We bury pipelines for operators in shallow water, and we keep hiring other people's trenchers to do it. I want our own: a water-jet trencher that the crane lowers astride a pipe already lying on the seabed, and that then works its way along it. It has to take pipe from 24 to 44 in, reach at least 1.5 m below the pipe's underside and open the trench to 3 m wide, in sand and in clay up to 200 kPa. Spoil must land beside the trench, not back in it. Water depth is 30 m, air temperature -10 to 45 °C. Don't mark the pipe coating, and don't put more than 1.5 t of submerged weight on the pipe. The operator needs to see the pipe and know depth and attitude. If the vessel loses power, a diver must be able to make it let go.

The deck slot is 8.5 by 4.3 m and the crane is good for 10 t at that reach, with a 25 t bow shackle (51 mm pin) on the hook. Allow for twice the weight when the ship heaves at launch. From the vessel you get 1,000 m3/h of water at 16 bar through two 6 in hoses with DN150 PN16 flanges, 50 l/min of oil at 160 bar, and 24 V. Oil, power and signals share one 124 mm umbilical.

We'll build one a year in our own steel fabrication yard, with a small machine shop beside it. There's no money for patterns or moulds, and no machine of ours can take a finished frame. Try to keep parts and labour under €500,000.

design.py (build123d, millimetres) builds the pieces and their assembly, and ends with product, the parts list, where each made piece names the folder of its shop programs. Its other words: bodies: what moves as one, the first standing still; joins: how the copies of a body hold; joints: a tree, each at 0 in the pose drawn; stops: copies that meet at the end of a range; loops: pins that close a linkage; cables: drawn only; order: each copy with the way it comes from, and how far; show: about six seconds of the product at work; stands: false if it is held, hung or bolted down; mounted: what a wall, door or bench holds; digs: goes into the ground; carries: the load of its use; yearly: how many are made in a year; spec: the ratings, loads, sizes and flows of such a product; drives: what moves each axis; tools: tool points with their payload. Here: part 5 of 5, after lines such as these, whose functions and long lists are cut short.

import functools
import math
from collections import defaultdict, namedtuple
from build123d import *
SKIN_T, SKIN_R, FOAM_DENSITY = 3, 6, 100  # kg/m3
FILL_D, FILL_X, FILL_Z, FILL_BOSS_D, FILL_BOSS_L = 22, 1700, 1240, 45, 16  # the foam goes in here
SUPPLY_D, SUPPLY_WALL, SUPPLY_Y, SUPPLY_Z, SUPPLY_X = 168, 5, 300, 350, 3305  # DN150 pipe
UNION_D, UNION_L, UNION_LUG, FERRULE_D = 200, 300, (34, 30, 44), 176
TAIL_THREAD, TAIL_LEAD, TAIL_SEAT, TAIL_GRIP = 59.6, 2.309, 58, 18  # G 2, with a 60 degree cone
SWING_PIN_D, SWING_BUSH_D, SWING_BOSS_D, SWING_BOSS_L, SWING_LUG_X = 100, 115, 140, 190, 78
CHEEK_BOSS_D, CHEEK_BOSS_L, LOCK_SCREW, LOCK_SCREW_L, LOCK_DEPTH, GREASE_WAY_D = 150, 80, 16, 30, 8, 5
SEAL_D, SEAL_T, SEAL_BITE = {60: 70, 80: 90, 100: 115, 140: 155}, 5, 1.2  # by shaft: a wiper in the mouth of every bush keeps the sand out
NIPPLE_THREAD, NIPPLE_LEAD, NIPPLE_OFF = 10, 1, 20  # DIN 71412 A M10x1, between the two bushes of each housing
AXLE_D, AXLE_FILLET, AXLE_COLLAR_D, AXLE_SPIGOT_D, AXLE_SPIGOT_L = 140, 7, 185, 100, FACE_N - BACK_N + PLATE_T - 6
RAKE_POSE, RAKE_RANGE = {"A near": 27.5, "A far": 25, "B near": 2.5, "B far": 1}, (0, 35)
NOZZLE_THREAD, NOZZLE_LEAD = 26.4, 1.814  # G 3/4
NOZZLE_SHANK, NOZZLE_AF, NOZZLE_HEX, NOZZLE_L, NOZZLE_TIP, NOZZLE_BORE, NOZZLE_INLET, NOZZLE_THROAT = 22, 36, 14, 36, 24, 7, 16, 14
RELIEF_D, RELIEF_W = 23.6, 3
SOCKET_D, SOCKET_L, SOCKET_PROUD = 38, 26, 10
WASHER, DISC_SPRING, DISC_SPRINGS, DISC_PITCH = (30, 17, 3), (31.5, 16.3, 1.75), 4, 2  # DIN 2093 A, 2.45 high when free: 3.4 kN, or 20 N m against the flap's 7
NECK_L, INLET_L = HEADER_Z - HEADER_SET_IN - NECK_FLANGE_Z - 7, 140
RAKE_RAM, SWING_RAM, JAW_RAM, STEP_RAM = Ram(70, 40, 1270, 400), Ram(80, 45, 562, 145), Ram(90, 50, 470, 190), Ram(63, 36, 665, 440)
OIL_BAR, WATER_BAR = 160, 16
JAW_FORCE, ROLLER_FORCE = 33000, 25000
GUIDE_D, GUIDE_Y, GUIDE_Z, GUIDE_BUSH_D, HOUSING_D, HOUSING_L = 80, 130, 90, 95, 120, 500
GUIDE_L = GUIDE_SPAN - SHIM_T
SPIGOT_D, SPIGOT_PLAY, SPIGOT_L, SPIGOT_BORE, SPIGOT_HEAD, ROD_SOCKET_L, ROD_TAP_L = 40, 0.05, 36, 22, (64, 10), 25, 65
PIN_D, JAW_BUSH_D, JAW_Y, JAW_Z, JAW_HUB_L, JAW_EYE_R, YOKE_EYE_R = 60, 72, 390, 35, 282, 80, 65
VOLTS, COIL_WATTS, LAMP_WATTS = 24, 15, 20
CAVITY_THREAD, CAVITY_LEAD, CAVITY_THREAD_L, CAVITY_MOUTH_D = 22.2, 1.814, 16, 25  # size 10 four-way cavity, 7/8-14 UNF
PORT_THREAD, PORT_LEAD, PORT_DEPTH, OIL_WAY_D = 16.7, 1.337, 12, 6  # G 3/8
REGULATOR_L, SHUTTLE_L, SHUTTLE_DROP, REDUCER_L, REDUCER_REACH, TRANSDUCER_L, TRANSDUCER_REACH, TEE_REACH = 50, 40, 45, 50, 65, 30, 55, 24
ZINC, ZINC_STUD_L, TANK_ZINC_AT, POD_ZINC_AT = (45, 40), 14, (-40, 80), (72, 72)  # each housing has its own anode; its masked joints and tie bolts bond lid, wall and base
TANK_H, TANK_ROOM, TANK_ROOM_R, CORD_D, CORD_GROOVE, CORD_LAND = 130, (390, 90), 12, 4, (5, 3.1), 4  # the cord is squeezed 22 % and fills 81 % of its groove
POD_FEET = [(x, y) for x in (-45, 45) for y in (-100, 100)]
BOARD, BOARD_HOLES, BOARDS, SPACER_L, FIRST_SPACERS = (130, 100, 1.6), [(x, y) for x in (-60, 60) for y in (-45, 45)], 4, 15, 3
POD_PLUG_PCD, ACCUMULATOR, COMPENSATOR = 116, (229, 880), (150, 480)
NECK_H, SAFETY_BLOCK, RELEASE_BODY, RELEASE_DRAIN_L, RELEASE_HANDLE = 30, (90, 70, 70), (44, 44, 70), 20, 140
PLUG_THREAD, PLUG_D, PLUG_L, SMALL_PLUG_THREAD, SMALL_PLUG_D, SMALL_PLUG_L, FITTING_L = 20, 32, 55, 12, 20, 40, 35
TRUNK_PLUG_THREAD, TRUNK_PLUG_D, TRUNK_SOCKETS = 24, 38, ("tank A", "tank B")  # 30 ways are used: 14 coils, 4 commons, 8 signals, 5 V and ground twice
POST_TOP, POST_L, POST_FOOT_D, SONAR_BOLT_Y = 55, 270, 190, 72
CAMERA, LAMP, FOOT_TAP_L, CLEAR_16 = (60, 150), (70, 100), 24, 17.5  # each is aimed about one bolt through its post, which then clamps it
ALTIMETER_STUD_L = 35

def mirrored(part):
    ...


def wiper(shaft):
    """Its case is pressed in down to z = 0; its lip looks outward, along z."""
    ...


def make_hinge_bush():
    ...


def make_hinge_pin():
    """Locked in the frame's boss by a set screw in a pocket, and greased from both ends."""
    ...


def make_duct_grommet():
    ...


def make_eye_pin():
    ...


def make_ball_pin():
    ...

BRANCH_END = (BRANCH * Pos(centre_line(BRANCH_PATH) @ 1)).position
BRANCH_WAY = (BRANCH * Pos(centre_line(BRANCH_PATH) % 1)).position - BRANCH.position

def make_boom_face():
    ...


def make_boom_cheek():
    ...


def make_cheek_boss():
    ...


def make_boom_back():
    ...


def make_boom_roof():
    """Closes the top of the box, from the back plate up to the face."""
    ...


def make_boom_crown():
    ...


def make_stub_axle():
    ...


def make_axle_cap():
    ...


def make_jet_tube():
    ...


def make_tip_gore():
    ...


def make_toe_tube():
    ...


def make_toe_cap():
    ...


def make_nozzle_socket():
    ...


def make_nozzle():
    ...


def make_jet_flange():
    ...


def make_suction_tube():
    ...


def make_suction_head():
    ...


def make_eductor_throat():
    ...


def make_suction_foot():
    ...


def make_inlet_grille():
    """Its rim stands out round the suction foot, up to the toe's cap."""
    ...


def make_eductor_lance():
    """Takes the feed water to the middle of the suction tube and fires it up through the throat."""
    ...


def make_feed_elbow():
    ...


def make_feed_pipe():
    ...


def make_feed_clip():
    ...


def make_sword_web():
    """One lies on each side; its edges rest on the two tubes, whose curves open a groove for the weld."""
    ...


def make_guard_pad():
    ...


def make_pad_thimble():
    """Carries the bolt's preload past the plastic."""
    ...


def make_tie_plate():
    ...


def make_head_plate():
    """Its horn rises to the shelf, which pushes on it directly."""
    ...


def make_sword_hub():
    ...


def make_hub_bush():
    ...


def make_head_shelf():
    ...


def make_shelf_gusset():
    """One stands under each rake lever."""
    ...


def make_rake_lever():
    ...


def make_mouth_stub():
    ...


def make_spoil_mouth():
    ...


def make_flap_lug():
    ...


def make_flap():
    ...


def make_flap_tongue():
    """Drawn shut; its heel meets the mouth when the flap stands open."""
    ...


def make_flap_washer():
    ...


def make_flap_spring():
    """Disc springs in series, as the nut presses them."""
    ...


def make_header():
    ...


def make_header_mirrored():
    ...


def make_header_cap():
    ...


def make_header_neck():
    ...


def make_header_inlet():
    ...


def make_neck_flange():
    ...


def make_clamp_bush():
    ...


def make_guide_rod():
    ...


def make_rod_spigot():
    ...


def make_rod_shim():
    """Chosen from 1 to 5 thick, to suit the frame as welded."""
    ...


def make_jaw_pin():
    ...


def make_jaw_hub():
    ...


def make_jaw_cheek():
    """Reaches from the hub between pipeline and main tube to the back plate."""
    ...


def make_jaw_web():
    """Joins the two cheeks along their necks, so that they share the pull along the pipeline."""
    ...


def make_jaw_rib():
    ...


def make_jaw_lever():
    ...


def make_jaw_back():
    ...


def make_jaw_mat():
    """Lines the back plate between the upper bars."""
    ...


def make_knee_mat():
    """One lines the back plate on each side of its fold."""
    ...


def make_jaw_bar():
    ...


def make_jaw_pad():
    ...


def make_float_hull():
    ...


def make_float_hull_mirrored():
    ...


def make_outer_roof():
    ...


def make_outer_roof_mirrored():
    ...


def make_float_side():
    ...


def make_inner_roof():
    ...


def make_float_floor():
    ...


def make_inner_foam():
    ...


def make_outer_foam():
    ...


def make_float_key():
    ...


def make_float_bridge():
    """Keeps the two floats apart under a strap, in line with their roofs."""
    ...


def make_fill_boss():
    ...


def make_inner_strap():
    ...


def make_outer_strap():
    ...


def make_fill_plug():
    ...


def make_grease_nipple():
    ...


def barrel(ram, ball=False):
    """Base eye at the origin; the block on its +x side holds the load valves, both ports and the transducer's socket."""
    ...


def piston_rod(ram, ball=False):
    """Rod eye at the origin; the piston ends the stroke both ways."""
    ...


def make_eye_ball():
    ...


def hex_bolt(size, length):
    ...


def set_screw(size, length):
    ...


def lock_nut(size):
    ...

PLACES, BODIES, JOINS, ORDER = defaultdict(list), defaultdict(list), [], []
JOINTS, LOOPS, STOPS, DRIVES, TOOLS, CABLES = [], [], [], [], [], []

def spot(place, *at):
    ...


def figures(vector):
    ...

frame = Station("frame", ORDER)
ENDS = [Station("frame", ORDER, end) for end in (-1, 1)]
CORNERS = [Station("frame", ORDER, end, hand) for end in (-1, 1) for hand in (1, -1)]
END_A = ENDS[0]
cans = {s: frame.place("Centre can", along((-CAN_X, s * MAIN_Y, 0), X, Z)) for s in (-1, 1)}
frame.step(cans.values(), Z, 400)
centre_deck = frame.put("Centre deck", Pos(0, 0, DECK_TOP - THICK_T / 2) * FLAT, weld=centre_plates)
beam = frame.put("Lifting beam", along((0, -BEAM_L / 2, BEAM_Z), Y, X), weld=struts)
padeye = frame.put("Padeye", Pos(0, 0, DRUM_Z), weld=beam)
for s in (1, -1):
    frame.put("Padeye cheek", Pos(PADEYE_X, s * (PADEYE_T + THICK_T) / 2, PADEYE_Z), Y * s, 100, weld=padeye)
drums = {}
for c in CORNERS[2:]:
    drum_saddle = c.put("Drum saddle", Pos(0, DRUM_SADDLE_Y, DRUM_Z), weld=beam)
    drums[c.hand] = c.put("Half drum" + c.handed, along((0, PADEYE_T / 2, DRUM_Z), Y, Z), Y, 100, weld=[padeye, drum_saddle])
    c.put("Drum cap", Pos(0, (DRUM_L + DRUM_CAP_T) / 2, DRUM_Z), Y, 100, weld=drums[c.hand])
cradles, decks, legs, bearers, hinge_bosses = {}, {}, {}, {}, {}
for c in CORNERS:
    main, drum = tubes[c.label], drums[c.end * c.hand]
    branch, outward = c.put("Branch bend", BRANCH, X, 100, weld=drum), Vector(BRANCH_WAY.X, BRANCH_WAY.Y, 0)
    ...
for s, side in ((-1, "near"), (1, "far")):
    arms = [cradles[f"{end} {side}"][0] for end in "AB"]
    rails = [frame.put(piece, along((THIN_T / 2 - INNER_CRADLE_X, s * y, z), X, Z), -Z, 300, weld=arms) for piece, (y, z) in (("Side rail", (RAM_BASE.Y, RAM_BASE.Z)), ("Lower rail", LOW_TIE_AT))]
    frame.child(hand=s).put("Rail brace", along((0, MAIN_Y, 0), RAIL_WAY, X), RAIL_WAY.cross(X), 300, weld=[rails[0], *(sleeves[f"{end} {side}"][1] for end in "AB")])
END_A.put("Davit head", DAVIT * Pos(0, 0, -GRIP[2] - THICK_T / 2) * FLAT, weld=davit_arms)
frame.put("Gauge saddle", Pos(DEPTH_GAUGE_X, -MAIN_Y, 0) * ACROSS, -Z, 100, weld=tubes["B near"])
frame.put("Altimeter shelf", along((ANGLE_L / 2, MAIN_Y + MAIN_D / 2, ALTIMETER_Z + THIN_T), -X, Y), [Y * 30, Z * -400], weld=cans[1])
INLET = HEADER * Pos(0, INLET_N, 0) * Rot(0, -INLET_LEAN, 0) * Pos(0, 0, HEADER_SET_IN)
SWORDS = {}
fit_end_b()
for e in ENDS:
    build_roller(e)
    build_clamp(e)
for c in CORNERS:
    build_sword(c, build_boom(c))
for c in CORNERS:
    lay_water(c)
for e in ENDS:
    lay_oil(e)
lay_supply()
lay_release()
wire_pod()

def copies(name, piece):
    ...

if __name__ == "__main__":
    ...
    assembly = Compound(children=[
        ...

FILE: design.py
        *copies("Guide wiper", wiper(GUIDE_D)),  # Guide wiper
        *copies("Clamp bush", make_clamp_bush()),  # Clamp bush
        *copies("Jaw wiper", wiper(PIN_D)),  # Jaw wiper
        *copies("Grease nipple", make_grease_nipple()),  # Grease nipple
        *copies("Jaw hub", make_jaw_hub()),  # Jaw hub
        *copies("Jaw lever", make_jaw_lever()),  # Jaw lever
        *copies("Jaw cheek", make_jaw_cheek()),  # Jaw cheek
        *copies("Jaw back", make_jaw_back()),  # Jaw back
        *copies("Jaw web", make_jaw_web()),  # Jaw web
        *copies("Jaw rib", make_jaw_rib()),  # Jaw rib
        *copies("Jaw mat", make_jaw_mat()),  # Jaw mat
        *copies("Knee mat", make_knee_mat()),  # Knee mat
        *copies("Jaw bar", make_jaw_bar()),  # Jaw bar
        *copies("Jaw pad", make_jaw_pad()),  # Jaw pad
        *copies("Bar bolt", hex_bolt(16, 35)),  # Bar bolt
        *copies("Jaw cylinder barrel", barrel(JAW_RAM)),  # Jaw cylinder barrel
        *copies("Jaw cylinder rod", piston_rod(JAW_RAM)),  # Jaw cylinder rod
        *copies("Eye pin", make_eye_pin()),  # Eye pin
        *copies("Jaw pin", make_jaw_pin()),  # Jaw pin
        *copies("Guide rod", make_guide_rod()),  # Guide rod
        *copies("Step cylinder barrel", barrel(STEP_RAM)),  # Step cylinder barrel
        *copies("Step cylinder rod", piston_rod(STEP_RAM)),  # Step cylinder rod
        *copies("Rod shim", make_rod_shim()),  # Rod shim
        *copies("Rod spigot", make_rod_spigot()),  # Rod spigot
        *copies("Rod bolt", hex_bolt(20, 80)),  # Rod bolt
        *copies("Boom face", make_boom_face()),  # Boom face
        *copies("Boom cheek", make_boom_cheek()),  # Boom cheek
        *copies("Boom back", make_boom_back()),  # Boom back
        *copies("Boom roof", make_boom_roof()),  # Boom roof
        *copies("Boom crown", make_boom_crown()),  # Boom crown
        *copies("Cheek boss", make_cheek_boss()),  # Cheek boss
        *copies("Stub axle", make_stub_axle()),  # Stub axle
        *copies("Hinge bush", make_hinge_bush()),  # Hinge bush
        *copies("Hinge wiper", wiper(SWING_PIN_D)),  # Hinge wiper
        *copies("Hinge pin", make_hinge_pin()),  # Hinge pin
        *copies("Lock screw", set_screw(LOCK_SCREW, LOCK_SCREW_L)),  # Lock screw
        *copies("Swing cylinder barrel", barrel(SWING_RAM)),  # Swing cylinder barrel
        *copies("Swing cylinder rod", piston_rod(SWING_RAM)),  # Swing cylinder rod
        *copies("Suction tube", make_suction_tube()),  # Suction tube
        *copies("Suction head", make_suction_head()),  # Suction head
        *copies("Eductor throat", make_eductor_throat()),  # Eductor throat
        *copies("Suction foot", make_suction_foot()),  # Suction foot
        *copies("Inlet grille", make_inlet_grille()),  # Inlet grille
        *copies("Eductor lance", make_eductor_lance()),  # Eductor lance
        *copies("Feed elbow", make_feed_elbow()),  # Feed elbow
        *copies("Feed clip", make_feed_clip()),  # Feed clip
        *copies("Sword web", make_sword_web()),  # Sword web
        *copies("Tie plate", make_tie_plate()),  # Tie plate
        *copies("Jet tube", make_jet_tube()),  # Jet tube
        *copies("Nozzle socket", make_nozzle_socket()),  # Nozzle socket
        *copies("Tip gore", make_tip_gore()),  # Tip gore
        *copies("Toe tube", make_toe_tube()),  # Toe tube
        *copies("Toe cap", make_toe_cap()),  # Toe cap
        *copies("Head plate", make_head_plate()),  # Head plate
        *copies("Sword hub", make_sword_hub()),  # Sword hub
        *copies("Jet flange", make_jet_flange()),  # Jet flange
        *copies("Head shelf", make_head_shelf()),  # Head shelf
        *copies("Shelf gusset", make_shelf_gusset()),  # Shelf gusset
        *copies("Mouth stub", make_mouth_stub()),  # Mouth stub
        *copies("Spoil mouth", make_spoil_mouth()),  # Spoil mouth
        *copies("Rake lever", make_rake_lever()),  # Rake lever
        *copies("Flap lug", make_flap_lug()),  # Flap lug
        *copies("Feed pipe", make_feed_pipe()),  # Feed pipe
        *copies("Hub bush", make_hub_bush()),  # Hub bush
        *copies("Hub wiper", wiper(AXLE_D)),  # Hub wiper
        *copies("Nozzle", make_nozzle()),  # Nozzle
        *copies("Guard pad", make_guard_pad()),  # Guard pad
        *copies("Pad thimble", make_pad_thimble()),  # Pad thimble
        *copies("Pad bolt", hex_bolt(16, 50)),  # Pad bolt
        *copies("Header", make_header()),  # Header
        *copies("Header cap", make_header_cap()),  # Header cap
        *copies("Header neck", make_header_neck()),  # Header neck
        *copies("Neck flange", make_neck_flange()),  # Neck flange
        *copies("Header inlet", make_header_inlet()),  # Header inlet
        *copies("Flap", make_flap()),  # Flap
        *copies("Flap tongue", make_flap_tongue()),  # Flap tongue
        *copies("Flap bolt", hex_bolt(16, 60)),  # Flap bolt
        *copies("Flap washer", make_flap_washer()),  # Flap washer
        *copies("Flap spring", make_flap_spring()),  # Flap spring
        *copies("Flap nut", lock_nut(16)),  # Flap nut
        *copies("Axle cap", make_axle_cap()),  # Axle cap
        *copies("Cap bolt", hex_bolt(12, 35)),  # Cap bolt
        *copies("Rake cylinder barrel", barrel(RAKE_RAM, ball=True)),  # Rake cylinder barrel
        *copies("Rake cylinder rod", piston_rod(RAKE_RAM, ball=True)),  # Rake cylinder rod
        *copies("Eye ball", make_eye_ball()),  # Eye ball
        *copies("Ball pin", make_ball_pin()),  # Ball pin
        *copies("Header mirrored", make_header_mirrored()),  # Header mirrored
        *copies("Duct grommet", make_duct_grommet()),  # Duct grommet
        *copies("Float floor", make_float_floor()),  # Float floor
        *copies("Inner roof", make_inner_roof()),  # Inner roof
        *copies("Float side", make_float_side()),  # Float side
        *copies("Fill boss", make_fill_boss()),  # Fill boss
        *copies("Inner foam", make_inner_foam()),  # Inner foam
        *copies("Fill plug", make_fill_plug()),  # Fill plug
        *copies("Float key", make_float_key()),  # Float key
        *copies("Float hull", make_float_hull()),  # Float hull
        *copies("Outer roof", make_outer_roof()),  # Outer roof
        *copies("Float bridge", make_float_bridge()),  # Float bridge
        *copies("Outer foam", make_outer_foam()),  # Outer foam
        *copies("Inner strap", make_inner_strap()),  # Inner strap
        *copies("Outer strap", make_outer_strap()),  # Outer strap
        *copies("Float hull mirrored", make_float_hull_mirrored()),  # Float hull mirrored
        *copies("Outer roof mirrored", make_outer_roof_mirrored()),  # Outer roof mirrored
        *copies("Outer foam mirrored", mirrored(make_outer_foam())),  # Outer foam mirrored
        *copies("Inner strap mirrored", mirrored(make_inner_strap())),  # Inner strap mirrored
        *copies("Outer strap mirrored", mirrored(make_outer_strap())),  # Outer strap mirrored
    ])

STEEL, PIN_STEEL, STAINLESS, BRONZE, ALLOY, SKIN = "structural steel S355", "alloy steel 42CrMo4", "stainless steel 316", "phosphor bronze", "aluminium 6061-T6", "aluminium 5052-H32"
WHITE, RED, YELLOW = "#e6e9ee paint", "#d5142b paint", "#f6d500 paint"

MADE = {  # all other made pieces are of S355, painted white
    (STEEL, RED): ["Header", "Header mirrored", "Header cap", "Header neck", "Header inlet"],
    (STEEL, "#8c1220 paint"): ["Half drum", "Half drum mirrored", "Drum cap"],
    (STEEL, YELLOW): ["Branch bend"],
    (STEEL, "#24262b paint"): ["Flap"],
    (ALLOY, YELLOW): ["Fill boss"],
    (PIN_STEEL, "chrome"): ["Hinge pin", "Jaw pin", "Eye pin", "Ball pin"],  # bar as sold, quenched and tempered; hard chromed and greased
    (STAINLESS, "stainless steel"): ["Stub axle", "Top roller", "Roller pin", "Nozzle", "Pad thimble", "Rod shim", "Rod spigot"],
    (STAINLESS, WHITE): ["Eductor lance"],
    (BRONZE, "bronze"): ["Hinge bush", "Hub bush", "Guide bush", "Clamp bush"],
    (SKIN, YELLOW): ["Float hull", "Float hull mirrored", "Outer roof", "Outer roof mirrored", "Inner roof", "Float side", "Float floor", "Float key", "Float bridge"],
    (ALLOY, "#3a3d42 anodised aluminium"): ["Valve block", "Tank wall", "Tank lid", "Pod base", "Pod lid", "Pod tube"],
    ("rubber NR", "black rubber"): ["Jaw pad", "Jaw mat", "Knee mat"],
    ("rubber NBR", "black rubber"): ["Gasket"],
    ("TPU", "black plastic"): ["Roller tyre"],
    (ALLOY, "#e4e8dc paint"): ["Umbilical grip"],
    ("PP", "#dfe4ec plastic"): ["Guard pad"],
    ("FR4", "green"): ["Driver board"],
}


def bought(name, finish, material, grams, *threads, **more):
    return {"bought": name, "finish": finish, "material": material, "grams": grams, **({"threads": list(threads)} if threads else {}), **more}


def thread(male, d, pitch, a, b):
    return {"male": male, "d": d, "pitch": pitch, "from": list(a), "to": list(b)}


def stud(d, pitch, length):
    return thread(True, d, pitch, (0, 0, 0), (0, 0, -length))


def port(z):
    return thread(False, PORT_THREAD, PORT_LEAD, (0, 0, z), (0, 0, z - PORT_DEPTH))


def fastener(name):
    """A4-80; every screw goes in with thread lock, and every nut has a locking insert."""
    return {"bought": name, "finish": "stainless steel", "material": STAINLESS}


def cylinder_name(ram, eyes):
    valves = f"counterbalance valves 8:1 that relieve at {OIL_BAR} bar" if ram in (RAKE_RAM, SWING_RAM) else "pilot check valves"
    return f"subsea hydraulic cylinder {ram.bore}/{ram.rod} x {ram.stroke}, {OIL_BAR} bar, {eyes}, with position encoder and load-holding {valves}"


FEET = [thread(False, 10, 1.5, (x, 0, 0), (x, 0, 20)) for x, y in POD_FEET if y > 0]
TAPPED_FOOT = thread(False, 16, 2, (0, 0, 0), (0, 0, FOOT_TAP_L))
STRAP = "endless ratchet strap, polyester 50 mm, 50 kN"
COCK = "ball valve DN65 PN25 with weld ends and latching handle"
RELEASE_COCK = "diver's 3/2 ball valve G 3/8, 315 bar, with latching tee handle"
PORT_STUD = stud(PORT_THREAD, PORT_LEAD, PORT_DEPTH - 2)
BOUGHT = {
    **{name: fastener("ISO4017 " + size) for name, size in (("Keeper bolt", "M8x20"), ("Bar bolt", "M16x35"), ("Rod bolt", "M20x80"), ("Flange bolt", "M20x45"), ("Bracket bolt", "M16x35"), ("Flap bolt", "M16x60"), ("Pad bolt", "M16x50"),
       ("Cap bolt", "M12x35"), ("Stem bolt", "M20x80"), ("Tank bolt", "M8x160"), ("Pod bolt", "M8x200"), ("Foot bolt", "M10x25"), ("Post bolt", "M16x110"), ("Joint bolt", "M12x45"))},
    "Grip bolt": fastener("ISO4762 M16x200"),
    "Flap nut": fastener("ISO7040 M16"),
    "Altimeter nut": fastener("ISO7040 M16"),
    "Joint nut": fastener("ISO7040 M12"),
    "Stem nut": fastener("ISO7040 M20"),
    "Lock screw": fastener(f"ISO4026 M{LOCK_SCREW}x{LOCK_SCREW_L}"),
    "Flap washer": fastener("ISO7089 M16"),
    "Flap spring": bought(f"{DISC_SPRINGS} disc springs DIN 2093 A 31.5, stainless, in series", "stainless steel", "stainless spring steel 301", 31),
    **{f"{name} wiper": bought(f"metal-cased wiper seal {d} x {SEAL_D[d]} x {SEAL_T}", "black rubber", "rubber NBR", d // 4) for name, d in (("Jaw", PIN_D), ("Guide", GUIDE_D), ("Hinge", SWING_PIN_D), ("Hub", AXLE_D))},
    "Tank seal": bought(f"O-ring cord {CORD_D} mm, vulcanised to a ring", "black rubber", "rubber NBR", 16),
    **{name: bought(f"two-part polyurethane pour resin, rises to a rigid closed-cell core of {FOAM_DENSITY} kg/m3, 9 bar", "#e8dcb0 plastic", "resin", litres * FOAM_DENSITY)
       for name, litres in (("Inner foam", 521), ("Outer foam", 609), ("Outer foam mirrored", 609))},
    "Grease nipple": bought("grease nipple DIN 71412 A M10x1", "stainless steel", STAINLESS, 6, stud(NIPPLE_THREAD, NIPPLE_LEAD, 5.5)),
    "Duct grommet": bought("split grommet for a 120 mm hole in 12 mm plate", "black rubber", "rubber EPDM", 130),
    "Board screw": fastener("ISO4762 M3x6"),
    "O-ring": {"bought": "ORING 175x5", "material": "rubber NBR"},
    **{f"{kind} cylinder {part}": bought(cylinder_name(ram, "ball eyes" if kind == "Rake" else "bushed eyes"), finish, STAINLESS, grams)
       for kind, ram, masses in (("Rake", RAKE_RAM, (21000, 14000)), ("Swing", SWING_RAM, (12000, 8000)), ("Jaw", JAW_RAM, (13000, 9000)), ("Step", STEP_RAM, (10000, 5500)))
       for part, finish, grams in zip(("barrel", "rod"), (WHITE, "chrome"), masses)},
    "Eye ball": bought(cylinder_name(RAKE_RAM, "ball eyes"), "stainless steel", STAINLESS, 600),
    "Guide rod": bought(f"ground super duplex stainless shaft {GUIDE_D} f7 x {GUIDE_L}, ends bored {SPIGOT_D} H8 and tapped M20", "stainless steel", STAINLESS, 37800,
                        *(thread(False, 20, 2.5, (0, 0, end + s * ROD_SOCKET_L), (0, 0, end + s * ROD_TAP_L)) for end, s in ((0, 1), (GUIDE_L, -1)))),
    "Anode": bought("weld-on aluminium anode 2 kg with steel strap", "#9a9da0 cast aluminium", STEEL, 2300),
    "Feed elbow": bought("butt-weld elbow 90 deg DN65, short radius", WHITE, STEEL, 900),
    "Nozzle socket": bought("weld-in socket G 3/4", WHITE, STEEL, 120, thread(False, NOZZLE_THREAD, NOZZLE_LEAD, (0, 0, 0), (0, 0, -SOCKET_L))),
    "Hose union": bought("weld-on hammer union DN125 PN25 with swaged hose ferrule", "stainless steel", STAINLESS, 16000),
    "Ball valve": bought(COCK, "stainless steel", STAINLESS, 7500),
    "Valve handle": bought(COCK, WHITE, STAINLESS, 600),
    "Hose nipple": bought("weld-on nipple DN65 to G 2, PN25", WHITE, STAINLESS, 1000, thread(True, TAIL_THREAD, TAIL_LEAD, (0, 0, TAIL_SEAT - TAIL_GRIP - 5), (0, 0, TAIL_SEAT))),
    "Hose tail": bought("swaged hose tail DN50 PN25 with G 2 swivel nut", "stainless steel", STAINLESS, 1400, thread(False, TAIL_THREAD, TAIL_LEAD, (0, 0, TAIL_SEAT - TAIL_GRIP), (0, 0, TAIL_SEAT))),
    "Hose stem": bought("flanged hose stem DN150 PN16 with bolted clamp", "#c9cbcc paint", STEEL, 30000),
    # The two supply hoses and the umbilical run on to the vessel; only their last metre or two is drawn
    "Supply hose": bought("water hose 6 in, 25 bar, from the vessel's pump", "#1d2129 rubber", "rubber EPDM", 16000),
    "Umbilical": bought("umbilical 124 mm: oil pressure and return hoses, 24 V supply, screened pairs for RS-485 and video", "black rubber", "rubber CR", 18000),
    "Umbilical wrap": bought("chafe tape, wound on and laced", "#e8741c plastic", "fabric", 900),
    "Lanyard": bought("polyester rope 32 mm", "white plastic", "cord", 900),
    "Buoy": bought("hard-shell buoy 540 mm", "#d9d2c2 plastic", "HDPE", 14000),
    **{f"{which} strap{hand}": bought(STRAP, "#e2702e plastic", "fabric", 1900) for which in ("Inner", "Outer") for hand in ("", " mirrored")},
    "Solenoid valve": bought("4/3 proportional solenoid cartridge valve, size 10 cavity, A and B to T when centred, 210 bar, 30 l/min, two coils 24 V 15 W", "black paint", STEEL, 600, stud(CAVITY_THREAD, CAVITY_LEAD, CAVITY_THREAD_L - 3)),
    "Flow regulator": bought("pressure-compensated flow regulator G 3/8, metering in both directions, adjustable 1 to 30 l/min, with hose end", "stainless steel", STAINLESS, 190, PORT_STUD),
    "Shuttle valve": bought("banjo shuttle valve G 3/8, 350 bar, with through tee", "stainless steel", STAINLESS, 280, PORT_STUD, port(SHUTTLE_L)),
    "Reducing valve": bought("banjo pressure-reducing valve G 3/8 with return check, 30 l/min, adjustable 20 to 210 bar", "stainless steel", STAINLESS, 380, PORT_STUD, port(REDUCER_L)),
    "Hose tee": bought("hydraulic swivel run tee G 3/8 with bonded seal", "stainless steel", STAINLESS, 130, PORT_STUD),
    "Housing anode": bought("zinc anode 0.45 kg, cast on an M10 stud", "#9a9da0 zinc", "zinc", 470, stud(10, 1.5, ZINC_STUD_L)),
    "Loom socket": bought("oil-proof socket with keyed latching plug, 24 ways, 5 A, on an M8 stud", "black plastic", "PA6-GF30", 40, stud(8, 1.25, 10)),
    "Expander plug": bought("pull-type expander plug 6 mm, 450 bar", "stainless steel", STAINLESS, 1.5),
    "Pressure transducer": bought("subsea pressure transducer on a G 3/8 banjo, 250 bar, 5 V", "stainless steel", STAINLESS, 210, PORT_STUD, port(TRANSDUCER_L)),
    "Safety block": bought("accumulator safety block with check valve, 200 bar relief, shut-off, dump valve and gauge", "stainless steel", STAINLESS, 3900, PORT_STUD, port(SAFETY_BLOCK[2])),
    "Release valve": bought(RELEASE_COCK, "stainless steel", STAINLESS, 1000, PORT_STUD),
    "Release handle": bought(RELEASE_COCK, RED, STAINLESS, 500),
    "Fill plug": bought("port plug G 3/4 with bonded seal", "aluminium", ALLOY, 45, stud(NOZZLE_THREAD, NOZZLE_LEAD, FILL_BOSS_L - 3)),
    "Leak probe": bought("water leak probe 24 V 0.2 W, RS-485", "black plastic", "acetal (POM)", 20, stud(8, 1.25, 8)),
    "Hose fitting": bought("hydraulic hose fitting G 3/8 with bonded seal", "stainless steel", STAINLESS, 90, PORT_STUD),
    "Port plug": bought("port plug G 3/8 with bonded seal", "stainless steel", STAINLESS, 40, PORT_STUD),
    "Connector": bought("wet-mate bulkhead connector M20 with keyed plug, 25 ways, 5 A", "black rubber", STAINLESS, 200, stud(PLUG_THREAD, 1.5, 14)),
    "Trunk connector": bought("wet-mate bulkhead connector M24 with keyed plug, 37 ways, 5 A", "black rubber", STAINLESS, 300, stud(TRUNK_PLUG_THREAD, 1.5, 14)),
    "Sensor connector": bought("wet-mate bulkhead connector M12 with keyed plug, 4 ways", "black rubber", STAINLESS, 60, stud(SMALL_PLUG_THREAD, 1.5, 14)),
    "Board spacer": bought("hexagon spacer M3 x 15, male and female", "brass", "brass C360", 3, stud(3, 0.5, 6), thread(False, 3, 0.5, (0, 0, SPACER_L), (0, 0, SPACER_L - 8))),
    "Accumulator": bought("bladder accumulator 20 l, 210 bar, precharged to 90 bar", "#26282c paint", STAINLESS, 55000, *FEET, port(ACCUMULATOR[1] + NECK_H)),
    "Compensator": bought("spring oil compensator 4 l, 0.7 bar", "#26282c anodised aluminium", ALLOY, 8000, *FEET),
    "Sonar": bought("profiling sonar 24 V 10 W, RS-485", WHITE, ALLOY, 6000, *(thread(False, 10, 1.5, (0, s * SONAR_BOLT_Y, 0), (0, s * SONAR_BOLT_Y, 20)) for s in (1, -1))),
    "Altimeter": bought("echo altimeter 24 V 2 W, RS-485", WHITE, STAINLESS, 1100, stud(16, 2, ALTIMETER_STUD_L)),
    "Depth gauge": bought("depth, pitch and roll sensor 24 V 1 W, RS-485", WHITE, STAINLESS, 1250),
    "Camera": bought("subsea camera 24 V 3 W, video on a twisted pair", WHITE, STAINLESS, 1100, TAPPED_FOOT),
    "Lamp": bought("subsea LED lamp 24 V 20 W", WHITE, STAINLESS, 1000, TAPPED_FOOT),
}


MORE = {
    "Nozzle": {"threads": [thread(True, NOZZLE_THREAD, NOZZLE_LEAD, (0, 0, -RELIEF_W), (0, 0, -NOZZLE_SHANK))]},  # G 3/4
    **{name: {"inside": "#101114 paint"} for name in ("Spoil mouth", "Mouth stub")},
}


def made(name):
    material, finish = next((look for look, names in MADE.items() if name in names), (STEEL, WHITE))
    return {"folder": name.lower().replace(" ", "_"), "material": material, "finish": finish, **MORE.get(name, {})}


def posture(swing, rake, jaws, steps):
    """Swing from the closed V, rake from upright, then closing and step of clamps A and B."""
    swords = {f"{joint} {label}": angle for label, pose in RAKE_POSE.items() for joint, angle in (("swing", swing), ("rake", 0 if rake is None else rake[label[0]] - pose))}
    clamps = {f"jaw {end} {side}": angle for end, angle in zip("AB", jaws) for side in ("near", "far")}
    return {**swords, **clamps, **{f"step {end}": travel for end, travel in zip("AB", steps)}}


def taps(angle):
    return {f"tap {label}": angle for label in RAKE_POSE}


def water(inlet, outlet, bore):
    return {"of": "water", "bar": WATER_BAR, "in": inlet, "out": outlet, "bore": bore}


LANDING, DIGGING = {"A": 20, "B": 12}, {"A": 30, "B": 12}  # so raked for landing, it hangs level in air, and within 1.5 degrees in water
WIDE, LOOSE, TIGHT = -9, 10, 20.5  # the jaws on a 30 in pipeline
IN_SOIL = ("Jet tube", "Tip gore", "Toe", "Nozzle", "Suction", "Eductor", "Inlet grille", "Feed", "Sword web", "Tie plate", "Guard pad", "Pad", "Thread boss")
SHOW = [
    {"move": posture(20, LANDING, (WIDE, WIDE), (0, 0)) | taps(90), "seconds": 1.3},  # opens to land over the pipeline
    {"move": posture(4, DIGGING, (TIGHT, LOOSE), (200, -200)), "seconds": 1.3},  # clamp A grips, the swords cut in
    {"move": posture(2, {"A": 8, "B": 30}, (TIGHT, LOOSE), (-200, 200)), "seconds": 1.1},  # A draws the machine on while B reaches
    {"move": posture(2, {"A": 8, "B": 30}, (LOOSE, TIGHT), (-200, 200)), "seconds": 0.5},  # the clamps change over
    {"move": posture(10, DIGGING, (LOOSE, TIGHT), (200, -200)), "seconds": 1.1},  # B draws, and the swords widen the trench
    {"move": posture(0, None, (0, 0), (0, 0)) | taps(0), "seconds": 1},
]

product = {
    "name": "Subsea pipeline jet trencher",
    "yearly": 1,
    "pieces": {name: BOUGHT.get(name) or made(name) for name in PLACES},
    "bodies": dict(BODIES),
    "joins": JOINS,
    "joints": JOINTS,
    "loops": LOOPS,
    "stops": STOPS,
    "drives": DRIVES,
    "tools": TOOLS,
    # Rails. All come from the vessel, whose console, pumps and power unit are left out: water by its own hoses, the rest down the umbilical.
    #   Oil, 160 bar, 50 l/min: two 20 mm hoses to valve tank A and on to B; two 16 mm hoses from each valve to its cylinder.
    #   Water, 16 bar, 1,000 m3/h: two 6 in hoses to the drum; a 5 in hose to each jet tube and a 2 in hose to each eductor.
    #   24 V, 11 A: the trunk cable to the pod, a fused pair (5 A) to each of the four driver boards; each board makes its own 5 V, 1 A.
    # Outputs: 28 proportional coils of 0.63 A, one at a time in each valve, pulsed by the boards' 32 current-limited switches, by a trunk cable to each tank.
    #   Each two valves share a common with a 2 A fuse and a contact of its own; a high-side switch on each board cuts its commons if a coil's switch sticks.
    # Speeds: the regulator in each bore's line is set to its drive's top speed: jaws 5, step 28, rake 4 and swing 3 l/min.
    # Brakes: the load-holding valves on each cylinder shut when its valve centres.
    # Overload: a sword that meets a boulder gives way by its relief valves; at the end of its stroke it stalls the walk, which gives 14 kN at most.
    # Inputs: 14 cylinder encoders, by an 8 mm lead to the tank's lid, and the grip pressure of each clamp, on the boards' 16 analogue inputs.
    # Sonar, altimeter, depth gauge, leak probe, camera and lamp: on the boards' 1.5 A outlets and the RS-485 bus; the video has a pair of its own.
    # Stop: the buttons at the console and on deck drop the 24 V rail and unload both pumps, so that every valve centres.
    # Release: the safety block's check valve keeps 8 l in the accumulator. With neither oil nor current from the vessel, a diver's turn of the release
    #   valve sends it through the shuttles to open all jaws and swing all swords out (6.3 l at most, the last at 82 bar: 11 kN m on a swing); the oil that
    #   they push out leaves by the centred valves. The water pump runs meanwhile, since no swing moves a sword through settled soil. Without water the
    #   crane lifts 0.8 m and waits: the swords then open as they leave the soil, before the V meets the pipeline at 0.94 m.
    "cables": CABLES,  # the water and oil hoses are listed here too
    "order": ORDER,
    "stands": False,
    "mounted": [padeye],  # as it hangs from the crane; at work it rides the pipeline on its rollers and jaws
    "carries": [{"on": [plates[1] for plates in cradles.values()], "newtons": 82000}],  # its own weight a second time, as the vessel heaves at the launch
    "show": SHOW,
    "digs": [name for body, names in BODIES.items() if body.startswith("sword") for name in names if name.startswith(IN_SOIL)],
    "spec": {
        "grams": 7300000,
        "volts": VOLTS,
        "watts": 260,  # electric; the power of oil and water comes from the vessel
        "ip": 68,
        "depth_m": 30,
        "use": "outdoor, wet",
        "celsius": [-10, 45],
        "flows": [
            water(END_A.point(SUPPLY_X - 20, SUPPLY_Y, SUPPLY_Z), END_A.point(BRANCH_END + BRANCH_WAY * (UNION_L - 20)), 120),
            water(SWORDS["A near"].point(spot(INLET, 0, 0, INLET_L + UNION_L - 20)), figures(spot(PLACES["Nozzle"][0], 0, 0, NOZZLE_L - 3)), NOZZLE_BORE - 1),
        ],
        "loads": [
            {"in": drums[1], "bar": WATER_BAR},
            {"in": "Jet tube-1", "bar": WATER_BAR},
            {"in": "Valve block-1", "bar": OIL_BAR},
            {"on": "Toe tube-3", "newtons": 6600, "way": [-1, 0, 0]},  # the soil stalls the rake cylinder as it pulls
            {"on": "Toe tube-1", "newtons": 14000, "way": [-1, 0, 0]},  # and as it pushes; the walk gives no more than this
            {"on": "Jaw back-3", "newtons": JAW_FORCE, "way": [0, 1, 0]},  # the grip on the pipeline
            {"on": "Top roller-1", "newtons": ROLLER_FORCE, "way": [0, 0, 1]},  # a clamp wedges the smallest pipeline into one roller
        ],
    },
}
